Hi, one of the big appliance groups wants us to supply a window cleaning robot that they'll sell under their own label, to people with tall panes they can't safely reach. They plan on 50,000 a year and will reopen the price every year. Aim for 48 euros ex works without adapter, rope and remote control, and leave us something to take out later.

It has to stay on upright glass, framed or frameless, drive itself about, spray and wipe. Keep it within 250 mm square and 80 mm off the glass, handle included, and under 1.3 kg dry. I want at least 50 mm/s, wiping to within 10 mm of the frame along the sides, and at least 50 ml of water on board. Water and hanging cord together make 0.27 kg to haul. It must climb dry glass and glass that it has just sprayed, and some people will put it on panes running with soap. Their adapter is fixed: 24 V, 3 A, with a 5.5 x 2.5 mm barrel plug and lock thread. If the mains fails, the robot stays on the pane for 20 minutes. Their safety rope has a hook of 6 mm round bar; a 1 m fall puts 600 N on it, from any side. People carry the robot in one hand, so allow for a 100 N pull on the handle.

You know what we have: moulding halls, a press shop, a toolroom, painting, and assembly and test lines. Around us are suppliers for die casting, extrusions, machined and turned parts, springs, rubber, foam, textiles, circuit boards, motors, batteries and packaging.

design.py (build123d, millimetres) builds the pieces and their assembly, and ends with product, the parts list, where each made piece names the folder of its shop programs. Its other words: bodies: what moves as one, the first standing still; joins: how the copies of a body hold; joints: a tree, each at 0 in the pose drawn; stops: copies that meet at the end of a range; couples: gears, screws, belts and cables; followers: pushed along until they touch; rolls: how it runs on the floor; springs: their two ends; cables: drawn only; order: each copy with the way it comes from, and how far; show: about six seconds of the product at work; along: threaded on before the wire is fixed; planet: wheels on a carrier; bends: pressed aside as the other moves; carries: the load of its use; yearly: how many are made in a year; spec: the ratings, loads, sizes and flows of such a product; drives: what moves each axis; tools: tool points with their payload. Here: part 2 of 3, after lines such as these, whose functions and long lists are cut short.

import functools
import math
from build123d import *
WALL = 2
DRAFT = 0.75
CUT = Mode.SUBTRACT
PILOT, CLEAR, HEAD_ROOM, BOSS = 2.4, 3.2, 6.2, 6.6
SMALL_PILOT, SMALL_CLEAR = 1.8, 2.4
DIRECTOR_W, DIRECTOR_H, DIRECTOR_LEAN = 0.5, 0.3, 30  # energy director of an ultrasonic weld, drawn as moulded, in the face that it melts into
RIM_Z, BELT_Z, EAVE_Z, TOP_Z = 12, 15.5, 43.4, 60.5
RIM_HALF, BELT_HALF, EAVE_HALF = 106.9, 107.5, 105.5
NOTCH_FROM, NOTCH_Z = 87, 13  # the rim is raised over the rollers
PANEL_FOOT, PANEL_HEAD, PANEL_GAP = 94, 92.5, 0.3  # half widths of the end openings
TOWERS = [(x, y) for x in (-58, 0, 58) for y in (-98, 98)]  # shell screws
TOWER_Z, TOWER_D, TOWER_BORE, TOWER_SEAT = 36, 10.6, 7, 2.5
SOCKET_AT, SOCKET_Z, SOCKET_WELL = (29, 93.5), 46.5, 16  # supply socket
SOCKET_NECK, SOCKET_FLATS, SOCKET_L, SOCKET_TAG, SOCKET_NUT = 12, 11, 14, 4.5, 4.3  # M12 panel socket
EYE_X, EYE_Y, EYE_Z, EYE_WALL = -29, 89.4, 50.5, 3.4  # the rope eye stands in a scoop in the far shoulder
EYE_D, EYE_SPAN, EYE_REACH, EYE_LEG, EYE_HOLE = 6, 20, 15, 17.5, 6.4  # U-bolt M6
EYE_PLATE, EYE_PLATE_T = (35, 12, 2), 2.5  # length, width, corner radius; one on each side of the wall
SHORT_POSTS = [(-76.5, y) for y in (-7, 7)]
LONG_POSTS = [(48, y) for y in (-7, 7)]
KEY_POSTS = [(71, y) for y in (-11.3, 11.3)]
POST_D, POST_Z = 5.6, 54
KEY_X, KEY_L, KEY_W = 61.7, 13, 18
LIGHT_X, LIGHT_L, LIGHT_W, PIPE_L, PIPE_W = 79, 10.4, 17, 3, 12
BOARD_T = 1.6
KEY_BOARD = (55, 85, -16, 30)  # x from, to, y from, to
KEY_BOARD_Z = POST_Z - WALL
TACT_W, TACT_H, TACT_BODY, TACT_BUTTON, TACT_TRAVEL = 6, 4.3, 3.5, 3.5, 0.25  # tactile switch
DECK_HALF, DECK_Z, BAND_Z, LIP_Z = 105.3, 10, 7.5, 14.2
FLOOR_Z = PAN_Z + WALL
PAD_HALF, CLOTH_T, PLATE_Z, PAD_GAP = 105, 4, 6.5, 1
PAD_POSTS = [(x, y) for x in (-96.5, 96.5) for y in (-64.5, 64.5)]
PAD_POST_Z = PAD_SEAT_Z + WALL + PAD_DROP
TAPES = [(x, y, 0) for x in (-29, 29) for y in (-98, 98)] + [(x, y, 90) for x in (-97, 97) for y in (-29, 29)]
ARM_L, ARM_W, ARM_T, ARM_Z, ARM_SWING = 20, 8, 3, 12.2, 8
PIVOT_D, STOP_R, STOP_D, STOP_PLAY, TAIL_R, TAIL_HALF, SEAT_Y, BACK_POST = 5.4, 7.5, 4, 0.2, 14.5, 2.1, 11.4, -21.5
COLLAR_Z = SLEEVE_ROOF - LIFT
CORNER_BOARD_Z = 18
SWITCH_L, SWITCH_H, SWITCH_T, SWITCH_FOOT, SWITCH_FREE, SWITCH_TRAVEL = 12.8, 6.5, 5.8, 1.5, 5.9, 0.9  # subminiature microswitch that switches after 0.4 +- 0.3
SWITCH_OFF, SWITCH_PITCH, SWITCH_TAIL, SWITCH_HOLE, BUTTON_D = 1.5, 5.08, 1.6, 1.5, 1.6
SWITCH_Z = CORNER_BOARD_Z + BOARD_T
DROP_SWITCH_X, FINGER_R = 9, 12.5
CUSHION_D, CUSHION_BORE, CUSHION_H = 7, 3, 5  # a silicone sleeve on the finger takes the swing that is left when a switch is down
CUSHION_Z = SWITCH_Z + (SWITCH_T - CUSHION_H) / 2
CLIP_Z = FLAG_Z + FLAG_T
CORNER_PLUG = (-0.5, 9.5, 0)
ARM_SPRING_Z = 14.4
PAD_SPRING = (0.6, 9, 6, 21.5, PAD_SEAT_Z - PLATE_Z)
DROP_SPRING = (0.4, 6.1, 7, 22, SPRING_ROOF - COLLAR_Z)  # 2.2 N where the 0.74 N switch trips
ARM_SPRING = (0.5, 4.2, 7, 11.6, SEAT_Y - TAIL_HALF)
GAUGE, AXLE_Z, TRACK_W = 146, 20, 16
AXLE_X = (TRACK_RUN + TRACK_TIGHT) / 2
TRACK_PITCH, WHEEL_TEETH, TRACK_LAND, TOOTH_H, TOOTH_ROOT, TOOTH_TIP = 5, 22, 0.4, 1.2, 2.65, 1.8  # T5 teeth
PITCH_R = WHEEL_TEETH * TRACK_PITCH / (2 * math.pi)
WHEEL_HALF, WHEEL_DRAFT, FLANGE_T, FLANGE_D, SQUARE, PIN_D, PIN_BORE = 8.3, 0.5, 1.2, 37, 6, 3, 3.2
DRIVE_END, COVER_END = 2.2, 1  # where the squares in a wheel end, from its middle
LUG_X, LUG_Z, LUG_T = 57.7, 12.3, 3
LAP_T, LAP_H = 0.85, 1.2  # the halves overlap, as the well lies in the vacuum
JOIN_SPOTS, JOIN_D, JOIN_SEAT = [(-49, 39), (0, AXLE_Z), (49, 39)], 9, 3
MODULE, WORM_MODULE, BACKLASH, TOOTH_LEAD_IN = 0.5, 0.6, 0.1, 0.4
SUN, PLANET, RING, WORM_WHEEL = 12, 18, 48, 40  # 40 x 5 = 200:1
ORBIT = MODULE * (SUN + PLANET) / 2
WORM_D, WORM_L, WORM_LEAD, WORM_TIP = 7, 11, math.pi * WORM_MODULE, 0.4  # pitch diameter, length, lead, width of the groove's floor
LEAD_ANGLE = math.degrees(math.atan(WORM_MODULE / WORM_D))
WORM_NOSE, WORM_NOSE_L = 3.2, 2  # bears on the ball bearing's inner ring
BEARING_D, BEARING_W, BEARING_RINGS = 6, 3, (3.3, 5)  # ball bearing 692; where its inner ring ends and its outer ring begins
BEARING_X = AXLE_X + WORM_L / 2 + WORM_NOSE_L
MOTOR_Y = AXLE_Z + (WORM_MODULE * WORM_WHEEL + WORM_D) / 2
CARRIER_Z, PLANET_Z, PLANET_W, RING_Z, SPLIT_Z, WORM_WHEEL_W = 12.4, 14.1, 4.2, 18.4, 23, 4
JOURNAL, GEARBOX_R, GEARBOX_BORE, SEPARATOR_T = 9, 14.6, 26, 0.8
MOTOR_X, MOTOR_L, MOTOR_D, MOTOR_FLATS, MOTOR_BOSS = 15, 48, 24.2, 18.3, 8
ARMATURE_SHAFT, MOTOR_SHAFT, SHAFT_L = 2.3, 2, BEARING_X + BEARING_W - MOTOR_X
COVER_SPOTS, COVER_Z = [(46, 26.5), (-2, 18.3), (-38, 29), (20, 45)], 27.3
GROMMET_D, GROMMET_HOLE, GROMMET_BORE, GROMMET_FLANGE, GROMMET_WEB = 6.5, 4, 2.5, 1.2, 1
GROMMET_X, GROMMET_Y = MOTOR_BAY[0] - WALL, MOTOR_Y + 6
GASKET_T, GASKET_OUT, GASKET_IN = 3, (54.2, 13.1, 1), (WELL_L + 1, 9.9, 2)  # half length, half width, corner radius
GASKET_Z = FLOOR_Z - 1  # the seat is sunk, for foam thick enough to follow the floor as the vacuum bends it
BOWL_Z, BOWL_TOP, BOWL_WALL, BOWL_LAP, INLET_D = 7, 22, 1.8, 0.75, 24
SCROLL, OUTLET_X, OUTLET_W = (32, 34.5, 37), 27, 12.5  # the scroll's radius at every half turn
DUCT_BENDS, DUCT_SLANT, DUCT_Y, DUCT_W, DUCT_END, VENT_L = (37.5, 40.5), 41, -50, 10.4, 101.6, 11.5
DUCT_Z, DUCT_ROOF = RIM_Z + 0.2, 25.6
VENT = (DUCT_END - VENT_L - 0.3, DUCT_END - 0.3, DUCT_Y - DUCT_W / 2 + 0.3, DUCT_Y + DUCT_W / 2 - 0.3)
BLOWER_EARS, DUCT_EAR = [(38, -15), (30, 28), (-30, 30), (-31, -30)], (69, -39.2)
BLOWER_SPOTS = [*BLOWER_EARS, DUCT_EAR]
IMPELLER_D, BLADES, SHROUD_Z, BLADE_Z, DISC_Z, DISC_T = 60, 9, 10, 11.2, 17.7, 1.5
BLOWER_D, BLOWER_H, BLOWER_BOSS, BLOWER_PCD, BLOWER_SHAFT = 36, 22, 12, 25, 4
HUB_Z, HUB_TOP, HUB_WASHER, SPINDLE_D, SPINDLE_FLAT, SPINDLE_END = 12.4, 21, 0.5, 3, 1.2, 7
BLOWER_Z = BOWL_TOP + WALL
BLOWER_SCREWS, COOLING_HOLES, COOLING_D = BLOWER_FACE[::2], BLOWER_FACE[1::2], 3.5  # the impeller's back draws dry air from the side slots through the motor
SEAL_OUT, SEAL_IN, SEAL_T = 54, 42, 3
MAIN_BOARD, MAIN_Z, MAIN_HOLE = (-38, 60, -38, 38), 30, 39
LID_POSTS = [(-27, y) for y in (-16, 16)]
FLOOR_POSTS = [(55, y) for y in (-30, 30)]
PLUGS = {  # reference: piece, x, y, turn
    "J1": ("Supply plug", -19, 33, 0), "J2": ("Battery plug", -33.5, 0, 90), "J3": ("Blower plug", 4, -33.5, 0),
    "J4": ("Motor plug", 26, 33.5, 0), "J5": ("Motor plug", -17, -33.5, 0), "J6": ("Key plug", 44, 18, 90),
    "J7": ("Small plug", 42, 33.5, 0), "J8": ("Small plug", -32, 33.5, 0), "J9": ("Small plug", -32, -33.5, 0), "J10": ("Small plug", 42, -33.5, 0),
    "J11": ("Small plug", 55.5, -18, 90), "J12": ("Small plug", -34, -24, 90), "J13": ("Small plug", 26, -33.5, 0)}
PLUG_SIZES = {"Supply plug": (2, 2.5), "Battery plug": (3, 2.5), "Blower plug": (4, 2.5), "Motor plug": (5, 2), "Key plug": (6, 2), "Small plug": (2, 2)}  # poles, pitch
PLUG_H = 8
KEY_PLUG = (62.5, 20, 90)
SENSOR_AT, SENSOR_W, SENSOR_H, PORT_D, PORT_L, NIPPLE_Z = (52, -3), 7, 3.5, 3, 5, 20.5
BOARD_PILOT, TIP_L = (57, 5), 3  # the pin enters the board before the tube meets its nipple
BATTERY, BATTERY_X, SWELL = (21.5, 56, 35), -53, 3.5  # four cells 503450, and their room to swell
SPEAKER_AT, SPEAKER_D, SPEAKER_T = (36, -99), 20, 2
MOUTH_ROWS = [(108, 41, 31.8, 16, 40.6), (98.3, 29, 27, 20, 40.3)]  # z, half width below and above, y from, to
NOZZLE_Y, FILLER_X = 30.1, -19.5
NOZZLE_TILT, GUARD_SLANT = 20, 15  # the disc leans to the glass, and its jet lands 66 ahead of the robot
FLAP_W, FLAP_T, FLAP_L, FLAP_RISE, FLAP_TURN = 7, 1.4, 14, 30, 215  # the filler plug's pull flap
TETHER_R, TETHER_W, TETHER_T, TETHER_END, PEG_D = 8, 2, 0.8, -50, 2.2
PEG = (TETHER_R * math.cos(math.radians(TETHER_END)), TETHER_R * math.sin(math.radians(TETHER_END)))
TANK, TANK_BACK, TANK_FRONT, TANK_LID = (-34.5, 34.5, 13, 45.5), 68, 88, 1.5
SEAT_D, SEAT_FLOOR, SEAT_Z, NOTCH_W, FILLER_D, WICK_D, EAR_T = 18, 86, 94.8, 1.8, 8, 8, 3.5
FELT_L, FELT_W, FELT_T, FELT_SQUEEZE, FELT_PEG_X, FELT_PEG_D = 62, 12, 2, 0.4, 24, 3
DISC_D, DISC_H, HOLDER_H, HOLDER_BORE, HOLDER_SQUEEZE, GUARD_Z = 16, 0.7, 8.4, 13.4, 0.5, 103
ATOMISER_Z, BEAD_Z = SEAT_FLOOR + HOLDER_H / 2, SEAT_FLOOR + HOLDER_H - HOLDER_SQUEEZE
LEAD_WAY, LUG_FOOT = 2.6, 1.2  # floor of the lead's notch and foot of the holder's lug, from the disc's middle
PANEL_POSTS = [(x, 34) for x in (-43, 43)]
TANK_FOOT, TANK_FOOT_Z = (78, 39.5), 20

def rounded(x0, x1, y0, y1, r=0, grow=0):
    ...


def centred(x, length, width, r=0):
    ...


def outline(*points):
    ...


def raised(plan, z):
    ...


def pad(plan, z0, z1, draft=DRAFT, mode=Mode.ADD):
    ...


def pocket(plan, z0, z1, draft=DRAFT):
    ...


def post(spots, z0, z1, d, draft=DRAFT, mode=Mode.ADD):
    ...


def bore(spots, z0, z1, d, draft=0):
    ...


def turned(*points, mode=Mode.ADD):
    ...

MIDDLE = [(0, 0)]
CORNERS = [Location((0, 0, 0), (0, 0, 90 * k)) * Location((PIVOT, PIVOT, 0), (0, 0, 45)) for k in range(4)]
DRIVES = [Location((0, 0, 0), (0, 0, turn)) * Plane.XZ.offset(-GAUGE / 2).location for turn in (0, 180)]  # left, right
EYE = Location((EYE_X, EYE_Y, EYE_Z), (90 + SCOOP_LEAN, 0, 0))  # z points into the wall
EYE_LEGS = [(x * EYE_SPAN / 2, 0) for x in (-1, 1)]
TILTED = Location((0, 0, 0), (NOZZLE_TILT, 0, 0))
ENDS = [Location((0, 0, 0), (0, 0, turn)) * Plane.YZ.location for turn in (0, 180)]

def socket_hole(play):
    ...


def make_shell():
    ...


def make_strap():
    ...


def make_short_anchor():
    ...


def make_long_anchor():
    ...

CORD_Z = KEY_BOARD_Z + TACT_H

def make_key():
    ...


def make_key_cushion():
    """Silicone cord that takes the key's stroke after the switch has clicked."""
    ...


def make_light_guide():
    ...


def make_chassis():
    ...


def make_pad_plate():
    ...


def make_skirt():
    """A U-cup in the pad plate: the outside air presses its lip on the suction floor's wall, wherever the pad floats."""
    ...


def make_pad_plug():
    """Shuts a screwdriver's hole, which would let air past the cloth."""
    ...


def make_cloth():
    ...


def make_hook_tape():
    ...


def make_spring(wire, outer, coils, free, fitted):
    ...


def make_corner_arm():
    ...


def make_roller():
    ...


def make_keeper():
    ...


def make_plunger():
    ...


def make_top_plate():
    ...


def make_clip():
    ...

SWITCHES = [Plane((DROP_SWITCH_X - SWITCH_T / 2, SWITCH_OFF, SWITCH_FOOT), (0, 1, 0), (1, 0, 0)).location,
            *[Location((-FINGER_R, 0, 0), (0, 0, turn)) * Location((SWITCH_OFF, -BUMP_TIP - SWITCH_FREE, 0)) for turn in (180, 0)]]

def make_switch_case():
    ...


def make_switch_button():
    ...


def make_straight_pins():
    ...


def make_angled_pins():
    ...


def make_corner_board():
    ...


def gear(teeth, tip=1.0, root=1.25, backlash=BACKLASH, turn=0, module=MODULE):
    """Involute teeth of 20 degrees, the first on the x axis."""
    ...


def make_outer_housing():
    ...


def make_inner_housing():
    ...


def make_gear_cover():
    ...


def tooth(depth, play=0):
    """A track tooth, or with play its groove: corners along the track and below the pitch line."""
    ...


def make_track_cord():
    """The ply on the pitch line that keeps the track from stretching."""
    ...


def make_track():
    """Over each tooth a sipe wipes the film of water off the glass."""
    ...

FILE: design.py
def make_wheel():
    """Stands on its flange."""
    web = -WHEEL_HALF + 0.5
    with BuildSketch() as teeth:
        Circle(PITCH_R - TRACK_LAND + WHEEL_HALF * math.tan(math.radians(WHEEL_DRAFT)))  # true to size at the track's middle
        with PolarLocations(PITCH_R, WHEEL_TEETH):
            Polygon(*[(-depth, s) for s, depth in tooth(0, 0.2)][::-1], align=None, mode=CUT)
    with BuildSketch() as windows:
        Circle(PITCH_R - 3.4)
        Circle(5.6, mode=CUT)
        for turn in (0, 60, 120):
            Rectangle(FLANGE_D, 1.1, rotation=turn, mode=CUT)
    with BuildPart() as wheel:
        post(MIDDLE, -WHEEL_HALF, -WHEEL_HALF - FLANGE_T, FLANGE_D, 0)
        pad(teeth.sketch, -WHEEL_HALF, WHEEL_HALF, WHEEL_DRAFT)
        pocket(windows.sketch, WHEEL_HALF, web)
        for mouth_z, floor_z in ((-WHEEL_HALF - FLANGE_T, 0.1 - DRIVE_END), (WHEEL_HALF, COVER_END - 0.1)):
            pocket(centred(0, SQUARE, SQUARE), mouth_z, floor_z, 0)
        bore(MIDDLE, -DRIVE_END, COVER_END, PIN_D + 0.6)
    return wheel.part


def square_shaft(z0, z1, size):
    """A square with rounded corners and a lead-in at its free end."""
    with BuildPart() as shaft:
        pad(centred(0, size, size, 0.6), z0, z1, 0)
        chamfer(shaft.edges().group_by(Axis.Z)[-1 if z1 > z0 else 0], 0.4)
    return shaft.part


def make_wheel_cover():
    with BuildPart() as cover:
        post(MIDDLE, -WHEEL_HALF, -WHEEL_HALF - FLANGE_T, FLANGE_D, 0)
        add(square_shaft(-WHEEL_HALF, -COVER_END, SQUARE + 0.08))
        bore(MIDDLE, -WHEEL_HALF - FLANGE_T, -COVER_END, PIN_BORE)
    return cover.part


def make_idler_bush():
    with BuildPart() as bush:
        add(square_shaft(WHEEL_HALF + FLANGE_T, DRIVE_END, SQUARE + 0.08))
        bore(MIDDLE, DRIVE_END, WHEEL_HALF + FLANGE_T, PIN_BORE)
    return bush.part


PLANET_PLACES = [Location((0, 0, 0), (0, 0, 120 * k)) * Location((ORBIT, 0, 0)) for k in range(3)]


def make_carrier():
    with BuildPart() as carrier:
        post(MIDDLE, CARRIER_Z, PLANET_Z - 0.1, 2 * ORBIT + 5.4, 0)
        with Locations(*PLANET_PLACES):
            post(MIDDLE, PLANET_Z - 0.1, PLANET_Z + PLANET_W, PIN_D - 0.05, 0)
        chamfer(carrier.edges().group_by(Axis.Z)[-1], 0.3)
        post(MIDDLE, CARRIER_Z, WHEEL_HALF + FLANGE_T, JOURNAL, 0)
        add(square_shaft(WHEEL_HALF + FLANGE_T, DRIVE_END, SQUARE - 0.12))
        bore(MIDDLE, 0, PLANET_Z, PIN_BORE)
    return carrier.part


def tooth_lead_in(teeth, z, way):
    """Takes the corners off the teeth at a gear's face, so that they find their mates."""
    r = MODULE * (teeth / 2 + 1) + 0.1
    turned((r - 3 * TOOTH_LEAD_IN, z), (r, z), (r, z + way * 1.5 * TOOTH_LEAD_IN), mode=CUT)


def make_planet():
    with BuildPart() as planet:
        pad(gear(PLANET, 0.9, turn=180 / PLANET), 0, PLANET_W, 0)
        tooth_lead_in(PLANET, 0, 1)
        tooth_lead_in(PLANET, PLANET_W, -1)
        bore(MIDDLE, 0, PLANET_W, PIN_BORE)
    return planet.part


def make_separator():
    with BuildPart() as disc:
        post(MIDDLE, 0, SEPARATOR_T, GEARBOX_BORE - 0.4, 0)
        bore(MIDDLE, 0, SEPARATOR_T, MODULE * (SUN + 2) + 0.4)
    return disc.part


def make_worm_wheel():
    low, high, collar = SPLIT_Z - WORM_WHEEL_W / 2, SPLIT_Z + WORM_WHEEL_W / 2, RING_Z + SEPARATOR_T + 0.2
    twist = math.degrees(WORM_WHEEL_W * math.tan(math.radians(LEAD_ANGLE)) / (WORM_MODULE * WORM_WHEEL / 2))  # a right-handed helix, along which the worm's thread lies
    with BuildPart() as wheel:
        loft([raised(gear(WORM_WHEEL, turn=way * twist / 2, module=WORM_MODULE), z) for z, way in ((low, -1), (high, 1))], ruled=True)
        bore(MIDDLE, high, low + 1.6, WORM_MODULE * WORM_WHEEL - 4.6)
        post(MIDDLE, low + 1.6, high + 0.2, 6.2, 0)
        post(MIDDLE, low, collar, 8.6, 0)
        pad(gear(SUN), collar, PLANET_Z, 0)
        tooth_lead_in(SUN, PLANET_Z, 1)
        bore(MIDDLE, PLANET_Z, high + 0.2, PIN_BORE)
    return wheel.part


WORM_OUT, WORM_ROOT = WORM_D + 2 * WORM_MODULE, WORM_D - 2.5 * WORM_MODULE


def make_worm():
    """Single start, right-handed; at its middle the groove lies on the +x side."""
    wide = WORM_TIP / 2 + (WORM_OUT / 2 + 0.1 - WORM_ROOT / 2) * math.tan(math.radians(20))
    with BuildPart() as groove:
        with BuildLine() as turn:
            Helix(WORM_LEAD, WORM_LEAD, WORM_D / 2)
        with BuildSketch(Plane.XZ):
            Polygon((WORM_ROOT / 2, -WORM_TIP / 2), (WORM_OUT / 2 + 0.1, -wide), (WORM_OUT / 2 + 0.1, wide), (WORM_ROOT / 2, WORM_TIP / 2), align=None)
        sweep(path=turn.line, is_frenet=True)
    with BuildPart() as worm:
        with Locations(Location((0, 0, 0), (0, 0, 90))):
            Cylinder(WORM_OUT / 2, WORM_L)
        for k in range(-4, 4):
            with Locations((0, 0, k * WORM_LEAD)):
                add(groove.part, mode=CUT)
        post(MIDDLE, WORM_L / 2, WORM_L / 2 + WORM_NOSE_L, WORM_NOSE, 0)
        bore(MIDDLE, -WORM_L / 2, WORM_L / 2 + WORM_NOSE_L, MOTOR_SHAFT)
    return worm.part


def make_drive_motor():
    """Can size 290 with its encoder cap; the front face is at z = 0. The shaft's rear end lies open, for the anvil of the press."""
    with BuildPart() as motor:
        post(MIDDLE, 0, -MOTOR_L, MOTOR_D, 0)
        Box(MOTOR_FLATS, MOTOR_D + 1, 3 * MOTOR_L, mode=Mode.INTERSECT)
        chamfer(motor.edges().group_by(Axis.Z)[-1], 0.6)
        post(MIDDLE, 0, 2, MOTOR_BOSS, 0)
        bore(MIDDLE, 2, -MOTOR_L, ARMATURE_SHAFT + 0.06)
    return motor.part


def make_drive_shaft():
    shoulder = AXLE_X - WORM_L / 2 - MOTOR_X  # the worm is pressed up to it
    with BuildPart() as shaft:
        post(MIDDLE, -MOTOR_L, shoulder, ARMATURE_SHAFT, 0)
        post(MIDDLE, shoulder, SHAFT_L, MOTOR_SHAFT, 0)
        chamfer(shaft.edges().group_by(Axis.Z)[-1], 0.3)
        post(MIDDLE, shoulder + 0.5, shoulder + WORM_L - 0.5, MOTOR_SHAFT + 0.05, 0)  # knurl
    return shaft.part


def make_bearing_outer():
    """The outer ring with its shields."""
    with BuildPart() as ring:
        post(MIDDLE, 0, BEARING_W, BEARING_D, 0)
        chamfer(ring.edges().filter_by(GeomType.CIRCLE), 0.1)
        bore(MIDDLE, 0, BEARING_W, BEARING_RINGS[0] + 0.06)
        for face, way in ((0, 1), (BEARING_W, -1)):
            bore(MIDDLE, face, face + way * 0.2, BEARING_RINGS[1])
    return ring.part


def make_grommet():
    with BuildPart() as grommet:
        post(MIDDLE, -GROMMET_WEB, 0, GROMMET_HOLE, 0)
        for face, way in ((0, 1), (-GROMMET_WEB, -1)):
            post(MIDDLE, face, face + way * GROMMET_FLANGE, GROMMET_D, 0)
        bore(MIDDLE, -GROMMET_WEB - GROMMET_FLANGE, GROMMET_FLANGE, GROMMET_BORE)
    return grommet.part


def make_track_gasket():
    with BuildPart() as gasket:
        for (x, y, r), mode in ((GASKET_OUT, Mode.ADD), (GASKET_IN, CUT)):
            pad(rounded(-x, x, -y, y, r), 0, GASKET_T, 0, mode)
    return gasket.part


# Blower

def scroll(grow):
    """Plan of the air's way, from the scroll along the duct."""
    first, middle, last = (r + grow for r in SCROLL)
    throat, slant = OUTLET_W - SCROLL[2] + grow, math.radians(DUCT_SLANT)
    radius, centre = (first + middle) / 2, (middle - first) / 2
    tongue = (math.sqrt(radius ** 2 - (throat - centre) ** 2), throat)

    def duct_side(side, bend, y0):
        x, y1 = bend + side * grow * math.tan(slant / 2), DUCT_Y + side * (DUCT_W / 2 + grow)
        return [(x, y0), (x + (y0 - y1) / math.tan(slant), y1), (DUCT_END + grow, y1)]

    with BuildSketch() as plan:
        with BuildLine():
            ThreePointArc(tongue, (radius, centre), (0, middle))
            ThreePointArc((0, middle), (-(middle + last) / 2, (middle - last) / 2), (0, -last))
            Polyline((0, -last), *duct_side(-1, DUCT_BENDS[0], -last), *duct_side(1, DUCT_BENDS[1], throat)[::-1], tongue)
        make_face()
    return plan.sketch


def scroll_body(grow, z0, z1, ramp, keep):
    """The air's way between two heights, over or under the ramp on which the duct climbs from the scroll."""
    lean, end = abs(z1 - z0) * math.tan(math.radians(1)), DUCT_END + 5
    side = outline((OUTLET_X, 0), (OUTLET_X, ramp[0]), (DUCT_BENDS[0], ramp[1]), (end, ramp[1]), (end, 0))
    with BuildPart() as body:
        loft([raised(scroll(grow), z0), raised(scroll(grow - lean), z1)], ruled=True)
        extrude(Plane.XZ.offset(SCROLL[2] - OUTLET_W - BOWL_WALL - 0.5) * side, amount=SCROLL[2], mode=CUT if keep == Keep.TOP else Mode.INTERSECT)
    return body.part


def bowl_body(grow):
    return scroll_body(grow, BOWL_TOP, BOWL_Z + BOWL_WALL - grow, (BOWL_Z + BOWL_WALL - grow, DUCT_Z + BOWL_WALL - grow), Keep.TOP)


def duct_roof(grow):
    return scroll_body(grow, BOWL_TOP, DUCT_ROOF + grow, (BOWL_TOP + grow * WALL / BOWL_WALL, DUCT_ROOF + grow), Keep.BOTTOM)


def blower_ears(z0, z1):
    x, y = DUCT_EAR
    with BuildSketch() as ears:
        for centre, tip in (*[((0.9 * a, 0.9 * b), (a, b)) for a, b in BLOWER_EARS], ((x, y - 1.4), DUCT_EAR)):
            SlotCenterPoint(centre, tip, BOSS + 0.4)
    pad(ears.sketch, z0, z1, 0)
    bore(BLOWER_SPOTS, z0, z1, CLEAR)


def make_volute():
    with BuildPart() as bowl:
        add(bowl_body(BOWL_WALL))
        blower_ears(BOWL_TOP, BOWL_TOP - WALL)
        pad(rounded(*VENT, 0, 1), DUCT_Z, DECK_Z + 0.3, 3)  # spigot in the deck
        add(bowl_body(0), mode=CUT)
        pocket(scroll(BOWL_LAP + 0.1), BOWL_TOP, BOWL_TOP - LAP_H - 0.1, 0)
        pocket(rounded(*VENT), DUCT_Z + BOWL_WALL, DECK_Z, 1)
        bore(MIDDLE, BOWL_Z, BOWL_Z + BOWL_WALL, INLET_D)
    return bowl.part


def make_volute_lid():
    with BuildPart() as lid:
        pad(scroll(BOWL_WALL), BOWL_TOP, BLOWER_Z, 0)
        add(duct_roof(BOWL_WALL))
        blower_ears(BOWL_TOP, BLOWER_Z)
        add(duct_roof(0), mode=CUT)
        pad(scroll(BOWL_LAP) - scroll(0), BOWL_TOP, BOWL_TOP - LAP_H, 0)  # laps the bowl all round
        post(LID_POSTS, BLOWER_Z, MAIN_Z, 5.4)
        bore(LID_POSTS, MAIN_Z, BLOWER_Z, SMALL_PILOT)
        bore(MIDDLE, BOWL_TOP, BLOWER_Z, BLOWER_BOSS + 0.1)
        bore(BLOWER_SCREWS, BOWL_TOP, BLOWER_Z, 2.8)
        bore(COOLING_HOLES, BOWL_TOP, BLOWER_Z, COOLING_D)
    return lid.part


def blades(width):
    """Curved back, for a turn to the left."""
    at = lambda r, angle: (r * math.cos(math.radians(angle)), r * math.sin(math.radians(angle)))
    with BuildSketch() as plan:
        with PolarLocations(0, BLADES):
            SlotArc(Edge.make_three_point_arc(at(INLET_D / 2, 0), at(20, -36), at(IMPELLER_D / 2 - 0.9, -66)), width)
    return plan.sketch


def make_impeller():
    # It is balanced after welding by drilling the disc's rim, which isn't drawn
    with BuildSketch() as keyed:
        Circle(SPINDLE_D / 2 + 0.03)
        split(bisect_by=Plane.YZ.offset(SPINDLE_FLAT + 0.03), keep=Keep.BOTTOM)
    with BuildPart() as impeller:
        post(MIDDLE, DISC_Z, DISC_Z + DISC_T, IMPELLER_D, 0)
        pad(blades(1.4), DISC_Z, BLADE_Z)
        pad(blades(DIRECTOR_W), BLADE_Z, BLADE_Z - DIRECTOR_H, DIRECTOR_LEAN)
        post(MIDDLE, DISC_Z, HUB_Z, 8.6, 8)
        post(MIDDLE, DISC_Z + DISC_T, HUB_TOP, 7, 0)
        pocket(keyed.sketch, HUB_Z, HUB_TOP, 0)
    return impeller.part


def make_shroud():
    r, eye = IMPELLER_D / 2, INLET_D / 2 - 1.85
    with BuildPart() as shroud:  # its neck runs in the volute's inlet, its rim centres it on the blades
        turned((eye, BOWL_Z + 1), (eye + 1.1, BOWL_Z + 1), (eye + 1.2, SHROUD_Z), (r + 0.9, SHROUD_Z), (r + 0.9, BLADE_Z + 0.6), (r - 0.1, BLADE_Z + 0.6), (r - 0.1, BLADE_Z),
               (eye + 0.8, BLADE_Z), (eye + 0.05, BLADE_Z - 0.8))
    return shroud.part


def make_blower_motor():
    with BuildPart() as motor:
        post(MIDDLE, 0, BLOWER_H, BLOWER_D, 0)
        fillet(motor.edges().group_by(Axis.Z)[-1], 2)
        post(MIDDLE, 0, -WALL, BLOWER_BOSS, 0)
        bore(MIDDLE, -WALL, BLOWER_H - 2, BLOWER_SHAFT + 0.06)
        bore(BLOWER_SCREWS, 0, 4, 2.5)
        bore(COOLING_HOLES, 0, BLOWER_H, COOLING_D)
    return motor.part


def make_blower_shaft():
    shoulder = HUB_TOP + HUB_WASHER - BLOWER_Z
    with BuildPart() as shaft:
        post(MIDDLE, shoulder, BLOWER_H - 2.1, BLOWER_SHAFT, 0)
        post(MIDDLE, shoulder, SPINDLE_END - BLOWER_Z, SPINDLE_D, 0)
        chamfer(shaft.edges().group_by(Axis.Z)[0], 0.4)
        pocket(rounded(SPINDLE_FLAT, SPINDLE_D, -SPINDLE_D, SPINDLE_D), HUB_TOP - BLOWER_Z, SPINDLE_END - BLOWER_Z, 0)
    return shaft.part


def make_inlet_seal():
    with BuildPart() as seal:
        post(MIDDLE, 0, SEAL_T, SEAL_OUT, 0)
        bore(MIDDLE, 0, SEAL_T, SEAL_IN)
    return seal.part


# Spray

def mouth(grow):
    """The flared recess round the nozzle, grown into its wall."""
    with BuildPart() as flare:
        loft([raised(outline((-low - 1.6 * grow, y0 - 1.1 * grow), (low + 1.6 * grow, y0 - 1.1 * grow), (high + 1.2 * grow, y1 + grow), (-high - 1.2 * grow, y1 + grow)), z - grow * k)
              for k, (z, low, high, y0, y1) in enumerate(MOUTH_ROWS)], ruled=True)
    return flare.part


def behind_face(inset, rim=True):
    """All that lies more than inset behind the end face."""
    slope = (BELT_HALF - EAVE_HALF) / (EAVE_Z - BELT_Z)
    foot = [(RIM_HALF, 0), (RIM_HALF, RIM_Z), (BELT_HALF, BELT_Z)] if rim else [(BELT_HALF + slope * BELT_Z - inset, 0)]
    with BuildPart() as room:
        extrude(Plane.ZY * outline((60, 0), *foot, (EAVE_HALF - slope * 20 - inset, EAVE_Z + 20), (60, EAVE_Z + 20)), amount=120, both=True)
    return room.part


TONGUES = [(*sorted((x * (PANEL_HEAD - 2.5), x * (PANEL_HEAD + 1.8))), 34, 41) for x in (-1, 1)]


def make_end_panel():
    foot, head = PANEL_FOOT - PANEL_GAP, PANEL_HEAD - PANEL_GAP
    face = outline((-NOTCH_FROM, RIM_Z), (NOTCH_FROM, RIM_Z), (NOTCH_FROM, NOTCH_Z), (foot, NOTCH_Z), (head, EAVE_Z - PANEL_GAP),
                   (-head, EAVE_Z - PANEL_GAP), (-foot, NOTCH_Z), (-NOTCH_FROM, NOTCH_Z))
    with BuildPart() as tongues:  # they lie behind the shell's wall
        for tongue in TONGUES:
            pad(rounded(*tongue), 100, 108, 0)
        add(behind_face(WALL + PANEL_GAP, False), mode=Mode.INTERSECT)
        add(behind_face(WALL + 1.5, False), mode=CUT)
    with BuildPart() as panel:
        pad(face, 100, 108, 0)
        add(behind_face(WALL, False), mode=CUT)
        add(mouth(WALL))
        post(PANEL_POSTS, 105, TANK_FRONT, BOSS - 0.2)
        for tongue in TONGUES:
            pad(face & rounded(*tongue), 103.3, 105, 0)
        add(tongues.part)
        add(behind_face(0), mode=Mode.INTERSECT)
        add(mouth(0), mode=CUT)
        bore(PANEL_POSTS, TANK_FRONT, 103.5, PILOT, DRAFT)
        bore([(0, NOZZLE_Y)], 95, MOUTH_ROWS[1][0], SEAT_D + 0.6)
        bore([(FILLER_X, NOZZLE_Y)], 95, MOUTH_ROWS[1][0], FILLER_D + 3.2)
        bore([(FILLER_X + PEG[0], NOZZLE_Y + PEG[1])], 95, MOUTH_ROWS[1][0], PEG_D)
    return panel.part


def seat_notch(reach, play=0, start=5):
    return rounded(-NOTCH_W / 2 - play, NOTCH_W / 2 + play, start, reach)


def make_tank():
    nozzle, filler, inside = [(0, NOZZLE_Y)], [(FILLER_X, NOZZLE_Y)], TANK_FRONT - WALL
    with BuildPart() as tank:
        pad(rounded(*TANK, 4), TANK_FRONT, TANK_BACK)
        for side, (x, y) in zip((-1, 1), PANEL_POSTS):
            pad(rounded(*sorted((side * 33, x + side * 4)), y - 5, y + 5, 1.5), TANK_FRONT, TANK_FRONT - EAR_T)
            pad(rounded(*sorted((side * 33, side * (TANK_FOOT[1] + BOSS / 2))), TANK_FOOT_Z - 0.09, TANK_FOOT_Z + WALL + 0.09), TANK_FRONT, TANK_FOOT[0] - 4)
            with BuildSketch(Plane.XZ.offset(-TANK_FOOT_Z + 1)):  # screw slot in the foot
                with Locations((side * TANK_FOOT[1], TANK_FOOT[0] - 3)):
                    SlotCenterToCenter(6, CLEAR, rotation=90)
            extrude(amount=-WALL - 2, mode=CUT)
        bore(PANEL_POSTS, TANK_FRONT - EAR_T, TANK_FRONT, CLEAR)
        pocket(rounded(*TANK, 2.2, -1.8), TANK_BACK, inside)
        for side in (-1, 1):  # ribs that guide the wick and hold the felt on the lid
            pad(centred(side * (WICK_D / 2 + 0.9), 1.4, FELT_W).moved(Location(nozzle[0])), inside, TANK_BACK + FELT_T - FELT_SQUEEZE)
        post(nozzle, TANK_FRONT, SEAT_Z, SEAT_D + 3.4)
        post(nozzle, inside, SEAT_FLOOR - WALL, SEAT_D + 3.4)
        bore(nozzle, SEAT_Z, SEAT_FLOOR, SEAT_D + 0.1, DRAFT)
        for turn, floor in ((0, ATOMISER_Z + LEAD_WAY), (180, ATOMISER_Z + LUG_FOOT - 0.3), (270, BEAD_Z - 0.3)):  # for the disc's lead, the holder's lug and the guard's key
            pocket(seat_notch(SEAT_D, 0.1).moved(Location((0, NOZZLE_Y, 0), (0, 0, turn))), SEAT_Z, floor)
        bore(nozzle, SEAT_FLOOR - WALL, SEAT_FLOOR, WICK_D - 0.2)
        post(filler, TANK_FRONT, MOUTH_ROWS[1][0] + 0.2, FILLER_D + 2.8)
        bore(filler, MOUTH_ROWS[1][0] + 0.2, inside, FILLER_D, DRAFT)
    return tank.part


def make_tank_lid():
    with BuildPart() as lid:
        pad(rounded(*TANK, 3.8, -0.2), TANK_BACK, TANK_BACK - TANK_LID, 0)
        pad(rounded(*TANK, 2.1, -1.9), TANK_BACK, TANK_BACK + 1.5, 3)
        pocket(rounded(*TANK, 1, -3.1), TANK_BACK + 1.5, TANK_BACK, 0)
        pad(rounded(*TANK, 3.3, -0.7) - rounded(*TANK, 3.3 - DIRECTOR_W, -0.7 - DIRECTOR_W), TANK_BACK, TANK_BACK + DIRECTOR_H, DIRECTOR_LEAN)
        post([(x, NOZZLE_Y) for x in (-FELT_PEG_X, FELT_PEG_X)], TANK_BACK, TANK_BACK + FELT_T + 1, FELT_PEG_D, 0)
    return lid.part


def make_cross_wick():
    """Brings water to the wick from whichever end of the tank is the lower."""
    with BuildPart() as felt:
        pad(centred(0, FELT_L, FELT_W, 2), 0, FELT_T, 0)
        bore([(-FELT_PEG_X, 0), (FELT_PEG_X, 0)], 0, FELT_T, FELT_PEG_D - 0.5)
    return felt.part


def make_wick():
    """It is cut square; the leaning disc presses its soft end to this slope."""
    with BuildPart() as wick:
        post(MIDDLE, TANK_BACK + FELT_T - FELT_SQUEEZE, SEAT_Z, WICK_D, 0)
        split(bisect_by=Plane(Location((0, 0, ATOMISER_Z)) * TILTED).offset(-DISC_H / 2), keep=Keep.BOTTOM)
    return wick.part


def make_atomiser():
    with BuildPart() as disc:
        post(MIDDLE, -DISC_H / 2, DISC_H / 2, DISC_D, 0)
        bore(MIDDLE, DISC_H / 2, 0.1 - DISC_H / 2, WICK_D)  # the piezo ring round the foil, whose 5 um holes aren't drawn
    return disc.part


def make_disc_holder():
    """Its slanted groove aims the disc. The lead leaves the disc's dry face through a notch, in front of the lip that seals."""
    h = HOLDER_H / 2
    with BuildPart() as holder:
        post(MIDDLE, -h, h, SEAT_D + 0.3, 0)
        pad(seat_notch(SEAT_D / 2 + 1.4).rotate(Axis.Z, 180), h, LUG_FOOT, 0)
        bore(MIDDLE, -h, h, HOLDER_BORE)
        with Locations(TILTED):
            Cylinder(DISC_D / 2, DISC_H, mode=CUT)
        pocket(seat_notch(SEAT_D), h, LEAD_WAY, 0)
    return holder.part


def make_nozzle_guard():
    """The end panel presses its flange on the tank, and so its bead into the disc's holder. Its mouth is cut back under the jet."""
    r, flange = SEAT_D / 2, MOUTH_ROWS[1][0] - WALL
    with BuildPart() as guard:
        turned((7.2, BEAD_Z), (8.2, BEAD_Z), (r - 0.1, SEAT_Z - 0.3), (r - 0.1, SEAT_Z), (r + 1.5, SEAT_Z), (r + 1.5, flange), (r, flange), (r - 0.2, GUARD_Z), (7.5, GUARD_Z))
        split(bisect_by=Plane(Location((0, r, GUARD_Z), (-GUARD_SLANT, 0, 0))), keep=Keep.BOTTOM)
        pocket(seat_notch(SEAT_D), BEAD_Z, SEAT_Z, 0)  # for the disc's lead
        pad(seat_notch(r + 1.3, start=r - 0.6).rotate(Axis.Z, 270), SEAT_Z, BEAD_Z, 0)
    return guard.part


FILLER_Z = MOUTH_ROWS[1][0] + 0.2
FLAP_SIDE = Plane.XZ.rotated((0, 0, FLAP_TURN))
FLAP_ROOT, FLAP_TIP = (FILLER_D / 2, FILLER_Z), (FILLER_D / 2 + FLAP_L * math.cos(math.radians(FLAP_RISE)), FILLER_Z + FLAP_L * math.sin(math.radians(FLAP_RISE)))


def make_filler_plug():
    """A fingertip lifts the soft flap out of the recess, and 8 N on it pull the two beads out of the neck.
    The tether's barb lies behind the panel. The vent lets air in and is too fine to let water out."""
    z, r, behind = FILLER_Z, FILLER_D / 2 - 0.15, MOUTH_ROWS[1][0] - WALL
    beads = [point for depth in (5.4, 2.4) for point in ((r, z - depth - 0.9), (r + 0.4, z - depth), (r, z - depth + 0.9))]
    (r0, z0), (r1, z1) = FLAP_ROOT, FLAP_TIP
    with BuildPart() as plug:
        extrude(FLAP_SIDE * outline((r0, z0), (r1, z1), (r1, z1 + FLAP_T), (r0, z0 + FLAP_T)), amount=FLAP_W, both=True)
        pad(centred(0, 2 * r1, FLAP_W, FLAP_W / 2 - 0.5).rotate(Axis.Z, FLAP_TURN), z0, z1 + FLAP_T, 0, Mode.INTERSECT)
        turned((0, z), (r - 1.6, z), (r - 1.4, z - 7), (r - 0.5, z - 7), *beads, (r, z), (6, z), (6, z + 1.6), (2.2, z + 1.6), (2, z + 4.4), (1.4, z + 5), (0, z + 5))
        with BuildSketch(Plane.XY.offset(z)):
            SlotArc(Edge.make_circle(TETHER_R, start_angle=TETHER_END, end_angle=90), TETHER_W)
            add(rounded(-TETHER_W / 2, TETHER_W / 2, r, TETHER_R))
            with Locations(PEG):
                Circle(PEG_D / 2 + 0.6)
        extrude(amount=TETHER_T)
        post([PEG], z, behind - 0.1, PEG_D, 0)
        post([PEG], behind - 0.1, behind - 1.9, PEG_D + 0.9, 25)
        bore(MIDDLE, z, z + 5, 1.3)
    return plug.part


# Boards and bought electrics

def make_main_board():
    with BuildPart() as board:
        pad(rounded(*MAIN_BOARD, 2), 0, BOARD_T, 0)
        bore(MIDDLE, 0, BOARD_T, MAIN_HOLE)
        bore([*FLOOR_POSTS, BOARD_PILOT], 0, BOARD_T, CLEAR)
        bore(LID_POSTS, 0, BOARD_T, SMALL_CLEAR)
    return board.part


def make_key_board():
    with BuildPart() as board:
        pad(rounded(*KEY_BOARD, 2), 0, BOARD_T, 0)
        bore(KEY_POSTS, 0, BOARD_T, CLEAR)
    return board.part


def make_plug(poles, pitch):
    # A keyed wire-to-board plug, JST PH at 2 mm or XH at 2.5 mm
    length, width = (poles + 0.95) * pitch, 2.25 * pitch
    with BuildPart() as plug:
        pad(centred(0, length, width), 0, PLUG_H - 2, 0)
        pad(centred(0, length - 0.6, width - 1.2), PLUG_H - 2, PLUG_H, 0)
        pocket(rounded(-0.6, 0.6, width / 2 - 0.6, width), PLUG_H - 2, 2, 0)
        bore([((k - (poles - 1) / 2) * pitch, 0) for k in range(poles)], PLUG_H, PLUG_H - 1, 1.3)
    return plug.part


def make_tact_switch():
    leg = outline((2.7, 1), (2.7, 1.3), (3.7, 1.3), (3.7, 0.3), (4.5, 0.3), (4.5, 0), (3.4, 0), (3.4, 1))
    with BuildPart() as body:
        for y in (-2.25, 2.25):
            extrude(Plane.XZ.offset(y) * leg, amount=0.35, both=True)
        mirror(about=Plane.YZ)
        pad(centred(0, TACT_W, TACT_W), 0, TACT_BODY - 0.4, 0)
        pad(centred(0, TACT_W - 0.3, TACT_W - 0.3), TACT_BODY - 0.4, TACT_BODY, 0)  # steel cover on four pegs
        post([(x * 0.38 * TACT_W, y * 0.38 * TACT_W) for x in (-1, 1) for y in (-1, 1)], TACT_BODY, TACT_BODY + 0.2, 0.14 * TACT_W, 0)
        bore(MIDDLE, TACT_BODY, TACT_BODY - 1.3, TACT_BUTTON + 0.2)
    return body.part


def make_tact_button():
    with BuildPart() as button:
        post(MIDDLE, TACT_BODY - 0.8, TACT_H, TACT_BUTTON, 0)
        chamfer(button.edges().group_by(Axis.Z)[-1], 0.15)
    return button.part


def make_pressure_sensor():
    with BuildPart() as sensor:
        pad(centred(0, SENSOR_W, SENSOR_W), 0, -SENSOR_H, 0)
        post(MIDDLE, -SENSOR_H, -SENSOR_H - PORT_L, PORT_D + 0.2, 0)
        chamfer(sensor.edges().group_by(Axis.Z)[0], 0.4)
        bore(MIDDLE, -SENSOR_H - PORT_L, -2, 1)
    return sensor.part


def make_pressure_tube():
    with BuildPart() as tube:
        post(MIDDLE, NIPPLE_Z - 5.5, MAIN_Z - SENSOR_H - 0.5, PORT_D + 3, 0)
        bore(MIDDLE, 0, MAIN_Z, PORT_D)
    return tube.part


def make_battery():
    with BuildPart() as pack:
        pad(centred(0, *BATTERY[:2], 2), 0, BATTERY[2], 0)
        fillet(pack.edges().group_by(Axis.Z)[-1], 1.5)
    return pack.part


def make_speaker():
    with BuildPart() as speaker:
        turned((0, -1.2), (3, -1.2), (SPEAKER_D / 2 - 1.6, -0.3), (SPEAKER_D / 2 - 1.6, 0), (SPEAKER_D / 2, 0), (SPEAKER_D / 2, -SPEAKER_T), (5, -SPEAKER_T), (5, -4), (0, -4))
    return speaker.part


def make_socket():
    """Barrel socket 5.5 x 2.5 with an M8 nose for the plug's lock nut."""
    with BuildPart() as socket:
        pad(socket_hole(0), 0, -SOCKET_L, 0)
        post(MIDDLE, 0, 2, 13.8, 0)
        post(MIDDLE, 2, 6.5, 8, 0)
        bore(MIDDLE, 6.5, -3.5, 6.3)
        post(MIDDLE, -3.5, 5.5, 2.45, 0)
        for y in (-2, 2):
            pad(rounded(-1.1, 1.1, y - 0.2, y + 0.2), -SOCKET_L, -SOCKET_L - SOCKET_TAG, 0)
    return socket.part


def make_nut(d, flats, height):
    with BuildPart() as nut:
        with BuildSketch():
            RegularPolygon(flats / 2, 6, major_radius=False)
            Circle(d / 2, mode=CUT)
        extrude(amount=height)
    return nut.part


def make_washer(inner, outer, thick):
    with BuildPart() as washer:
        post(MIDDLE, 0, thick, outer, 0)
        bore(MIDDLE, 0, thick, inner)
    return washer.part

def make_rope_eye():
    """U-bolt with a collar on each leg; the collars' faces are at z = 0."""
    r = EYE_SPAN / 2
    crown = EYE_D / 2 - EYE_REACH
    with BuildPart() as eye:
        with BuildLine(Plane.XZ) as path:
            Line((-r, EYE_LEG), (-r, crown + r))
            ThreePointArc((-r, crown + r), (0, crown), (r, crown + r))
            Line((r, crown + r), (r, EYE_LEG))
        with BuildSketch(Plane.XY.offset(EYE_LEG)):
            with Locations(EYE_LEGS[0]):
                Circle(EYE_D / 2)
        sweep(path=path.line)
        chamfer(eye.edges().group_by(Axis.Z)[-1], 0.4)
        post(EYE_LEGS, 0, -1.5, EYE_D + 3.5, 20)
    return eye.part


def make_eye_plate():
    with BuildPart() as plate:
        pad(centred(0, *EYE_PLATE), 0, EYE_PLATE_T, 0)
        bore(EYE_LEGS, 0, EYE_PLATE_T, EYE_HOLE)
    return plate.part


def make_screw(d, length, head, height, tip):
    with BuildPart() as screw:
        turned((0, -length), (d / 2 - 0.4 * tip, -length), (d / 2, tip - length), (d / 2, 0), (head / 2, 0), (head / 2, 0.55 * height), (0.33 * head, height), (0, height))
        for turn in (0, 90):
            pocket(centred(0, 0.55 * head, 0.12 * head).rotate(Axis.Z, turn), height, 0.45 * height, 0)
    return screw.part


def make_pin(length):
    with BuildPart() as pin:
        post(MIDDLE, 0, length, PIN_D, 0)
        chamfer(pin.edges().filter_by(GeomType.CIRCLE), 0.3)
    return pin.part


def at(x, y, z, turn=0):
    return Location((x, y, z), (0, 0, turn))


def facing(origin, z_dir, x_dir):
    return Plane(origin, x_dir, z_dir).location


OVER = Location((0, 0, 0), (180, 0, 0))
UP, DOWN = [0, 0, 1], [0, 0, -1]
SPROCKETS = [drive * at(AXLE_X, AXLE_Z, 0) for drive in DRIVES]
IDLERS = [drive * at(-AXLE_X, AXLE_Z, 0) for drive in DRIVES]
MOTORS = [drive * Location((MOTOR_X, MOTOR_Y, SPLIT_Z), (0, 90, 0)) for drive in DRIVES]
PODS = [corner * at(ARM_L, 0, 0) for corner in CORNERS]
CORNER_TOPS = [corner * at(0, 0, SWITCH_Z) for corner in CORNERS]
DROP_SWITCHES = [top * SWITCHES[0] for top in CORNER_TOPS]
BUMP_SWITCHES = [top * place for top in CORNER_TOPS for place in SWITCHES[1:]]
BUTTON_TIP = facing((-SWITCH_OFF, SWITCH_FREE, SWITCH_T / 2), (0, 1, 0), (1, 0, 0))
ARM_SPRINGS = [corner * facing((-TAIL_R, y * TAIL_HALF, ARM_SPRING_Z), (0, y, 0), (1, 0, 0)) for corner in CORNERS for y in (1, -1)]
NOZZLES = [end * at(0, NOZZLE_Y, 0) for end in ENDS]
PLUG_Z = MAIN_Z + BOARD_T
KEY_PLUG_PLACE = at(KEY_PLUG[0], KEY_PLUG[1], KEY_BOARD_Z - BOARD_T, KEY_PLUG[2]) * OVER
CORNER_PLUGS = [top * at(CORNER_PLUG[0], CORNER_PLUG[1], 0, CORNER_PLUG[2]) for top in CORNER_TOPS]
EYE_NUTS = [EYE * at(x, y, EYE_WALL + EYE_PLATE_T) for x, y in EYE_LEGS]
GROMMETS = [drive * facing((GROMMET_X, GROMMET_Y, SPLIT_Z), (-1, 0, 0), (0, 1, 0)) for drive in DRIVES]
WASHER_T, EYE_WASHER_T, EYE_NUT_H = 0.8, 1.6, 6


def board_plugs(kind):
    return [at(x, y, PLUG_Z, turn) for name, x, y, turn in PLUGS.values() if name == kind]


if __name__ == "__main__":
    screw, long_screw = (make_screw(2.9, length, 5.5, 2.4, 2.3) for length in (9.5, 13))
    small_screw, motor_screw = make_screw(2.2, 6.5, 4.2, 1.8, 1.7), make_screw(2.5, 5, 5, 2.1, 0.3)
    pad_plug, grommet, clip, felt = make_pad_plug(), make_grommet(), make_clip(), make_cross_wick()
    cushion, hub_washer = make_washer(CUSHION_BORE, CUSHION_D, CUSHION_H), make_washer(3.2, 7, HUB_WASHER)
    eye_plate, eye_washer, eye_nut = make_eye_plate(), make_washer(6.4, 12, EYE_WASHER_T), make_nut(EYE_D, 10, EYE_NUT_H)
    track_cord, bearing_inner, bearing_outer = make_track_cord(), make_washer(MOTOR_SHAFT, BEARING_RINGS[0], BEARING_W), make_bearing_outer()
    plugs = {name: make_plug(*size) for name, size in PLUG_SIZES.items()}
    inner, outer, gear_cover, track, wheel, wheel_cover = make_inner_housing(), make_outer_housing(), make_gear_cover(), make_track(), make_wheel(), make_wheel_cover()
    bush, carrier, planet, separator, worm_wheel, worm = make_idler_bush(), make_carrier(), make_planet(), make_separator(), make_worm_wheel(), make_worm()
    motor, shaft, gasket, idler_pin, gear_pin = make_drive_motor(), make_drive_shaft(), make_track_gasket(), make_pin(24), make_pin(40)
    arm, roller, keeper, plunger, top_plate, corner_board = make_corner_arm(), make_roller(), make_keeper(), make_plunger(), make_top_plate(), make_corner_board()
    switch, button, straight_pins, angled_pins = make_switch_case(), make_switch_button(), make_straight_pins(), make_angled_pins()
    pad_spring, drop_spring, arm_spring = make_spring(*PAD_SPRING), make_spring(*DROP_SPRING), make_spring(*ARM_SPRING)
    panel, tank, tank_lid, wick, atomiser = make_end_panel(), make_tank(), make_tank_lid(), make_wick(), make_atomiser()
    holder, guard, filler, tape, pad_washer = make_disc_holder(), make_nozzle_guard(), make_filler_plug(), make_hook_tape(), make_washer(3.2, 9, WASHER_T)
    assembly = Compound(children=[
        at(0, 0, 0) * make_chassis(),  # Chassis-1
        at(0, 0, 0) * make_shell(),  # Shell-1
        at(0, 0, 0) * make_strap(),  # Strap-1
        at(0, 0, 0) * make_short_anchor(),  # Short anchor-1
        at(0, 0, 0) * make_long_anchor(),  # Long anchor-1
        at(KEY_X, 0, 0) * make_key(),  # Start key-1
        at(KEY_X, 0, CORD_Z) * make_key_cushion(),  # Key cushion-1
        at(LIGHT_X, 0, 0) * make_light_guide(),  # Light guide-1
        at(0, 0, KEY_BOARD_Z - BOARD_T) * make_key_board(),  # Key board-1
        at(KEY_X, 0, KEY_BOARD_Z) * make_tact_switch(),  # Tact switch-1
        at(KEY_X, 0, KEY_BOARD_Z) * make_tact_button(),  # Tact button-1
        at(*SOCKET_AT, SOCKET_Z) * make_socket(),  # Supply socket-1
        at(*SOCKET_AT, SOCKET_Z - WALL) * OVER * make_nut(SOCKET_NECK, 14, SOCKET_NUT),  # Socket nut-1
        *[at(x, y, POST_Z - WALL) * OVER * screw for x, y in SHORT_POSTS + LONG_POSTS],  # Anchor screw
        *[at(x, y, KEY_BOARD_Z - BOARD_T) * OVER * long_screw for x, y in KEY_POSTS],  # Key board screw
        *[at(x, y, TOWER_Z - TOWER_SEAT) * OVER * long_screw for x, y in TOWERS],  # Shell screw
        EYE * at(0, 0, -EYE_PLATE_T) * make_rope_eye(),  # Rope eye-1
        *[EYE * at(0, 0, z) * eye_plate for z in (-EYE_PLATE_T, EYE_WALL)],  # Eye plate
        *[place * eye_washer for place in EYE_NUTS],  # Eye washer
        *[place * at(0, 0, EYE_WASHER_T) * eye_nut for place in EYE_NUTS],  # Eye nut
        at(0, 0, 0) * make_pad_plate(),  # Pad plate-1
        at(0, 0, 0) * make_skirt(),  # Skirt-1
        *[at(x, y, 0) * pad_plug for x, y in TOWERS],  # Pad plug
        at(0, 0, 0) * make_cloth(),  # Cloth-1
        *[at(x, y, CLOTH_T, turn) * tape for x, y, turn in TAPES],  # Hook tape
        *[at(x, y, PLATE_Z) * pad_spring for x, y in PAD_POSTS],  # Pad spring
        *[at(x, y, PAD_POST_Z) * pad_washer for x, y in PAD_POSTS],  # Pad washer
        *[at(x, y, PAD_POST_Z + WASHER_T) * screw for x, y in PAD_POSTS],  # Pad screw
        *[drive * inner for drive in DRIVES],  # Inner housing
        *[drive * outer for drive in DRIVES],  # Outer housing
        *[drive * gear_cover for drive in DRIVES],  # Gear cover
        *[drive * at(0, AXLE_Z, 0) * track for drive in DRIVES],  # Track
        *[drive * at(0, AXLE_Z, 0) * track_cord for drive in DRIVES],  # Track cord
        *[axle * OVER * wheel for axle in SPROCKETS + IDLERS],  # Track wheel
        *[axle * wheel_cover for axle in SPROCKETS + IDLERS],  # Wheel cover
        *[axle * bush for axle in IDLERS],  # Idler bush
        *[axle * at(0, 0, -12) * idler_pin for axle in IDLERS],  # Idler pin
        *[axle * at(0, 0, -12) * gear_pin for axle in SPROCKETS],  # Gear pin
        *[axle * carrier for axle in SPROCKETS],  # Carrier
        *[axle * place * at(0, 0, PLANET_Z) * planet for axle in SPROCKETS for place in PLANET_PLACES],  # Planet
        *[axle * at(0, 0, RING_Z) * separator for axle in SPROCKETS],  # Separator disc
        *[axle * worm_wheel for axle in SPROCKETS],  # Worm wheel
        *[drive * facing((AXLE_X, MOTOR_Y, SPLIT_Z), (1, 0, 0), (0, -1, 0)) * worm for drive in DRIVES],  # Worm
        *[place * motor for place in MOTORS],  # Drive motor
        *[place * shaft for place in MOTORS],  # Drive motor shaft
        *[place * at(0, 0, BEARING_X - MOTOR_X) * bearing_inner for place in MOTORS],  # Worm bearing inner ring
        *[place * at(0, 0, BEARING_X - MOTOR_X) * bearing_outer for place in MOTORS],  # Worm bearing outer ring
        *[place * grommet for place in GROMMETS],  # Lead grommet
        *[at(0, y, GASKET_Z) * gasket for y in (GAUGE / 2, -GAUGE / 2)],  # Track gasket
        *[drive * at(x, y, -JOIN_SEAT) * OVER * screw for drive in DRIVES for x, y in JOIN_SPOTS],  # Housing screw
        *[drive * at(x, y, COVER_Z) * long_screw for drive in DRIVES for x, y in COVER_SPOTS],  # Cover screw
        *[at(x, y, LUG_Z + LUG_T) * screw for y in (GAUGE / 2, -GAUGE / 2) for x in (-LUG_X, LUG_X)],  # Drive screw
        at(0, 0, FLOOR_Z) * make_inlet_seal(),  # Inlet seal-1
        at(0, 0, 0) * make_volute(),  # Volute-1
        at(0, 0, 0) * make_volute_lid(),  # Volute lid-1
        at(0, 0, 0) * make_impeller(),  # Impeller-1
        at(0, 0, 0) * make_shroud(),  # Impeller shroud-1
        at(0, 0, BLOWER_Z) * make_blower_motor(),  # Blower motor-1
        at(0, 0, BLOWER_Z) * make_blower_shaft(),  # Blower motor shaft-1
        *[at(0, 0, z) * hub_washer for z in (HUB_TOP, HUB_Z - HUB_WASHER)],  # Hub washer
        at(0, 0, HUB_Z - HUB_WASHER) * OVER * make_nut(SPINDLE_D, 5.5, 4),  # Impeller nut-1
        *[at(x, y, BOWL_TOP) * OVER * motor_screw for x, y in BLOWER_SCREWS],  # Motor screw
        *[at(x, y, BLOWER_Z) * long_screw for x, y in BLOWER_SPOTS],  # Blower screw
        *[corner * arm for corner in CORNERS],  # Corner arm
        *[pod * roller for pod in PODS],  # Corner roller
        *[pod * keeper for pod in PODS],  # Roller keeper
        *[pod * plunger for pod in PODS],  # Drop plunger
        *[pod * top_plate for pod in PODS],  # Top plate
        *[pod * at(0, 0, CLIP_Z) * clip for pod in PODS],  # Plunger clip
        *[corner * at(-FINGER_R, 0, CUSHION_Z) * cushion for corner in CORNERS],  # Bump cushion
        *[pod * at(0, 0, COLLAR_Z) * drop_spring for pod in PODS],  # Drop spring
        *[place * arm_spring for place in ARM_SPRINGS],  # Arm spring
        *[corner * at(0, 0, CORNER_BOARD_Z) * corner_board for corner in CORNERS],  # Corner board
        *[place * switch for place in DROP_SWITCHES],  # Drop switch
        *[place * button for place in DROP_SWITCHES],  # Drop switch button
        *[place * straight_pins for place in DROP_SWITCHES],  # Drop switch pins
        *[place * switch for place in BUMP_SWITCHES],  # Bump switch
        *[place * button for place in BUMP_SWITCHES],  # Bump switch button
        *[place * angled_pins for place in BUMP_SWITCHES],  # Bump switch pins
        *[top * at(x, 0, 0) * small_screw for top in CORNER_TOPS for x in (0, BACK_POST)],  # Corner screw
        *[end * panel for end in ENDS],  # End panel
        *[end * tank for end in ENDS],  # Tank
        *[end * tank_lid for end in ENDS],  # Tank lid
        *[nozzle * at(0, 0, TANK_BACK) * felt for nozzle in NOZZLES],  # Cross wick
        *[nozzle * wick for nozzle in NOZZLES],  # Wick
        *[nozzle * at(0, 0, ATOMISER_Z) * holder for nozzle in NOZZLES],  # Disc holder
        *[nozzle * at(0, 0, ATOMISER_Z) * TILTED * atomiser for nozzle in NOZZLES],  # Atomiser disc
        *[nozzle * guard for nozzle in NOZZLES],  # Nozzle guard
        *[nozzle * at(FILLER_X, 0, 0) * filler for nozzle in NOZZLES],  # Filler plug
        *[end * at(x, y, TANK_FRONT - EAR_T) * OVER * long_screw for end in ENDS for x, y in PANEL_POSTS],  # Panel screw
        *[at(a * TANK_FOOT[0], b * TANK_FOOT[1], TANK_FOOT_Z + WALL) * screw for a in (1, -1) for b in (1, -1)],  # Tank screw
        at(BATTERY_X, 0, FLOOR_Z) * make_battery(),  # Battery-1
        facing((*SPEAKER_AT, RIM_Z + SPEAKER_D / 2), (0, -1, 0), (1, 0, 0)) * make_speaker(),  # Speaker-1
        at(0, 0, MAIN_Z) * make_main_board(),  # Main board-1
        at(*SENSOR_AT, MAIN_Z) * make_pressure_sensor(),  # Pressure sensor-1
        at(*SENSOR_AT, 0) * make_pressure_tube(),  # Pressure tube-1
        *[at(x, y, PLUG_Z) * screw for x, y in FLOOR_POSTS],  # Board screw
        *[at(x, y, PLUG_Z) * small_screw for x, y in LID_POSTS],  # Small board screw
        *[place * plugs["Supply plug"] for place in board_plugs("Supply plug")],  # Supply plug
        *[place * plugs["Battery plug"] for place in board_plugs("Battery plug")],  # Battery plug
        *[place * plugs["Blower plug"] for place in board_plugs("Blower plug")],  # Blower plug
        *[place * plugs["Motor plug"] for place in board_plugs("Motor plug")],  # Motor plug
        *[place * plugs["Key plug"] for place in board_plugs("Key plug") + [KEY_PLUG_PLACE]],  # Key plug
        *[place * plugs["Small plug"] for place in board_plugs("Small plug") + CORNER_PLUGS],  # Small plug
    ])


def spot(place, x=0, y=0, z=0):
    return [round(v, 4) for v in (place * at(x, y, z)).position]


def way(place, x=0, y=0, z=1):
    return [round(v, 6) for v in (place * at(x, y, z)).position - place.position]


def copies(name, first, count=1):
    return [f"{name}-{k}" for k in range(first, first + count)]


def share(name, n, count):
    """The copies that belong to the n-th unit, when each unit has count of them."""
    return copies(name, (n - 1) * count + 1, count)


def put(names, side, travel):
    return {"put": [names] if isinstance(names, str) else names, "from": side, "travel": travel}


def back(side):
    return [-v for v in side]


def made(name, material, finish, **more):
    return {name: {"folder": name.lower().replace(" ", "_"), "material": material, "finish": finish, **more}}


def bought(name, sold_as, material, finish, grams, **more):
    return {name: {"bought": sold_as, "material": material, "finish": finish, "grams": grams, **more}}


def microswitch(name, sold_as):
    return {**bought(name, sold_as, "PBT", "black plastic", 0.45), **bought(f"{name} button", sold_as, "PBT", "red plastic", 0.01),
            **bought(f"{name} pins", sold_as, "brass", "silver-plated", 0.07)}


def switch_parts(name, k):
    return [f"{name}{part}-{k}" for part in ("", " button", " pins")]


def thread(male, d, pitch, start, end):
    return {"male": male, "d": d, "pitch": pitch, "from": list(start), "to": list(end)}


def hinge(name, on, place, **more):
    return {"name": name, "type": "hinge", "on": on, "moves": name, "at": spot(place), "axis": way(place), **more}


def slide(name, on, place, travel, **more):
    """A slide against the place's z."""
    return {"name": name, "type": "slide", "on": on, "moves": name, "at": spot(place), "axis": back(way(place)), "range": travel, **more}


SIDES = {1: "left", 2: "right"}
FOUR = (1, 2, 3, 4)
DRIVE_MOTOR = "brushed DC motor 290, 24 V 4.4 W, 6400 rpm, long stepped and knurled shaft, with Hall encoder"
WORM_BEARING = "miniature ball bearing 692 ZZ, 2 x 6 x 3"
BLOWER_MOTOR = "brushless blower motor 24 V 45 W, 24000 rpm, ball bearings, vented, wound for 2100 rpm a volt, driver inside that holds the set speed from 11 V"
DROP_SWITCH = "subminiature microswitch 12.8 x 6.5 x 5.8, 0.74 N, gold contacts for 1 to 100 mA, PCB"
BUMP_SWITCH = "subminiature microswitch 12.8 x 6.5 x 5.8, 0.74 N, gold contacts for 1 to 100 mA, right-angled PCB pins"
TACT = "tactile switch 6 x 6 x 4.3, surface mount, 3.5 N"
SOCKET = "DC barrel socket 5.5 x 2.5 with lock thread, M12, 24 V 5 A"


def drive_steps(n):
    # Gears and pins are greased as they go in, and the grommet is threaded on the lead before its plug
    out, along = way(DRIVES[n - 1]), way(MOTORS[n - 1])
    return [
        {"group": f"track {n}", "steps": [{"put": [f"Track cord-{n}"]}, put(f"Track-{n}", back(out), 18), put([f"Track wheel-{n}", f"Track wheel-{n + 2}"], out, 22),
                                          put([f"Wheel cover-{n}", f"Wheel cover-{n + 2}"], back(out), 12), put(f"Idler bush-{n}", out, 12)]},
        {"group": f"motor {n}", "steps": [{"put": [f"Drive motor-{n}", f"Drive motor shaft-{n}"]}, put(f"Worm-{n}", along, 20),
                                          put([f"Worm bearing {ring} ring-{n}" for ring in ("inner", "outer")], along, 6)]},
        {"group": f"drive {n}", "steps": [
            {"put": [f"Outer housing-{n}"]}, put(f"@track {n}", out, 25), put(f"Idler pin-{n}", out, 26), put(f"Inner housing-{n}", out, 20), put(share("Housing screw", n, 3), back(out), 22),
            put(f"Carrier-{n}", out, 25), put(share("Planet", n, 3), out, 12), put(f"Separator disc-{n}", out, 8),
            put(f"Worm wheel-{n}", out, 12), put(f"Gear pin-{n}", out, 42), put(f"@motor {n}", out, 16), put(f"Lead grommet-{n}", out, 10),
            put(f"Gear cover-{n}", out, 14), put(share("Cover screw", n, 4), out, 22)]}]


def corner_steps(n):
    return [
        {"group": f"arm {n}", "steps": [{"put": [f"Corner arm-{n}"]}, put(f"Corner roller-{n}", DOWN, 10), put(f"Roller keeper-{n}", DOWN, 10)]},
        {"group": f"switches {n}", "steps": [
            {"put": [f"Corner board-{n}"]}, put(switch_parts("Drop switch", n), UP, 10),
            *[put(switch_parts("Bump switch", k), UP, 10) for k in (2 * n - 1, 2 * n)], put(f"Small plug-{n + 7}", UP, 10)]}]
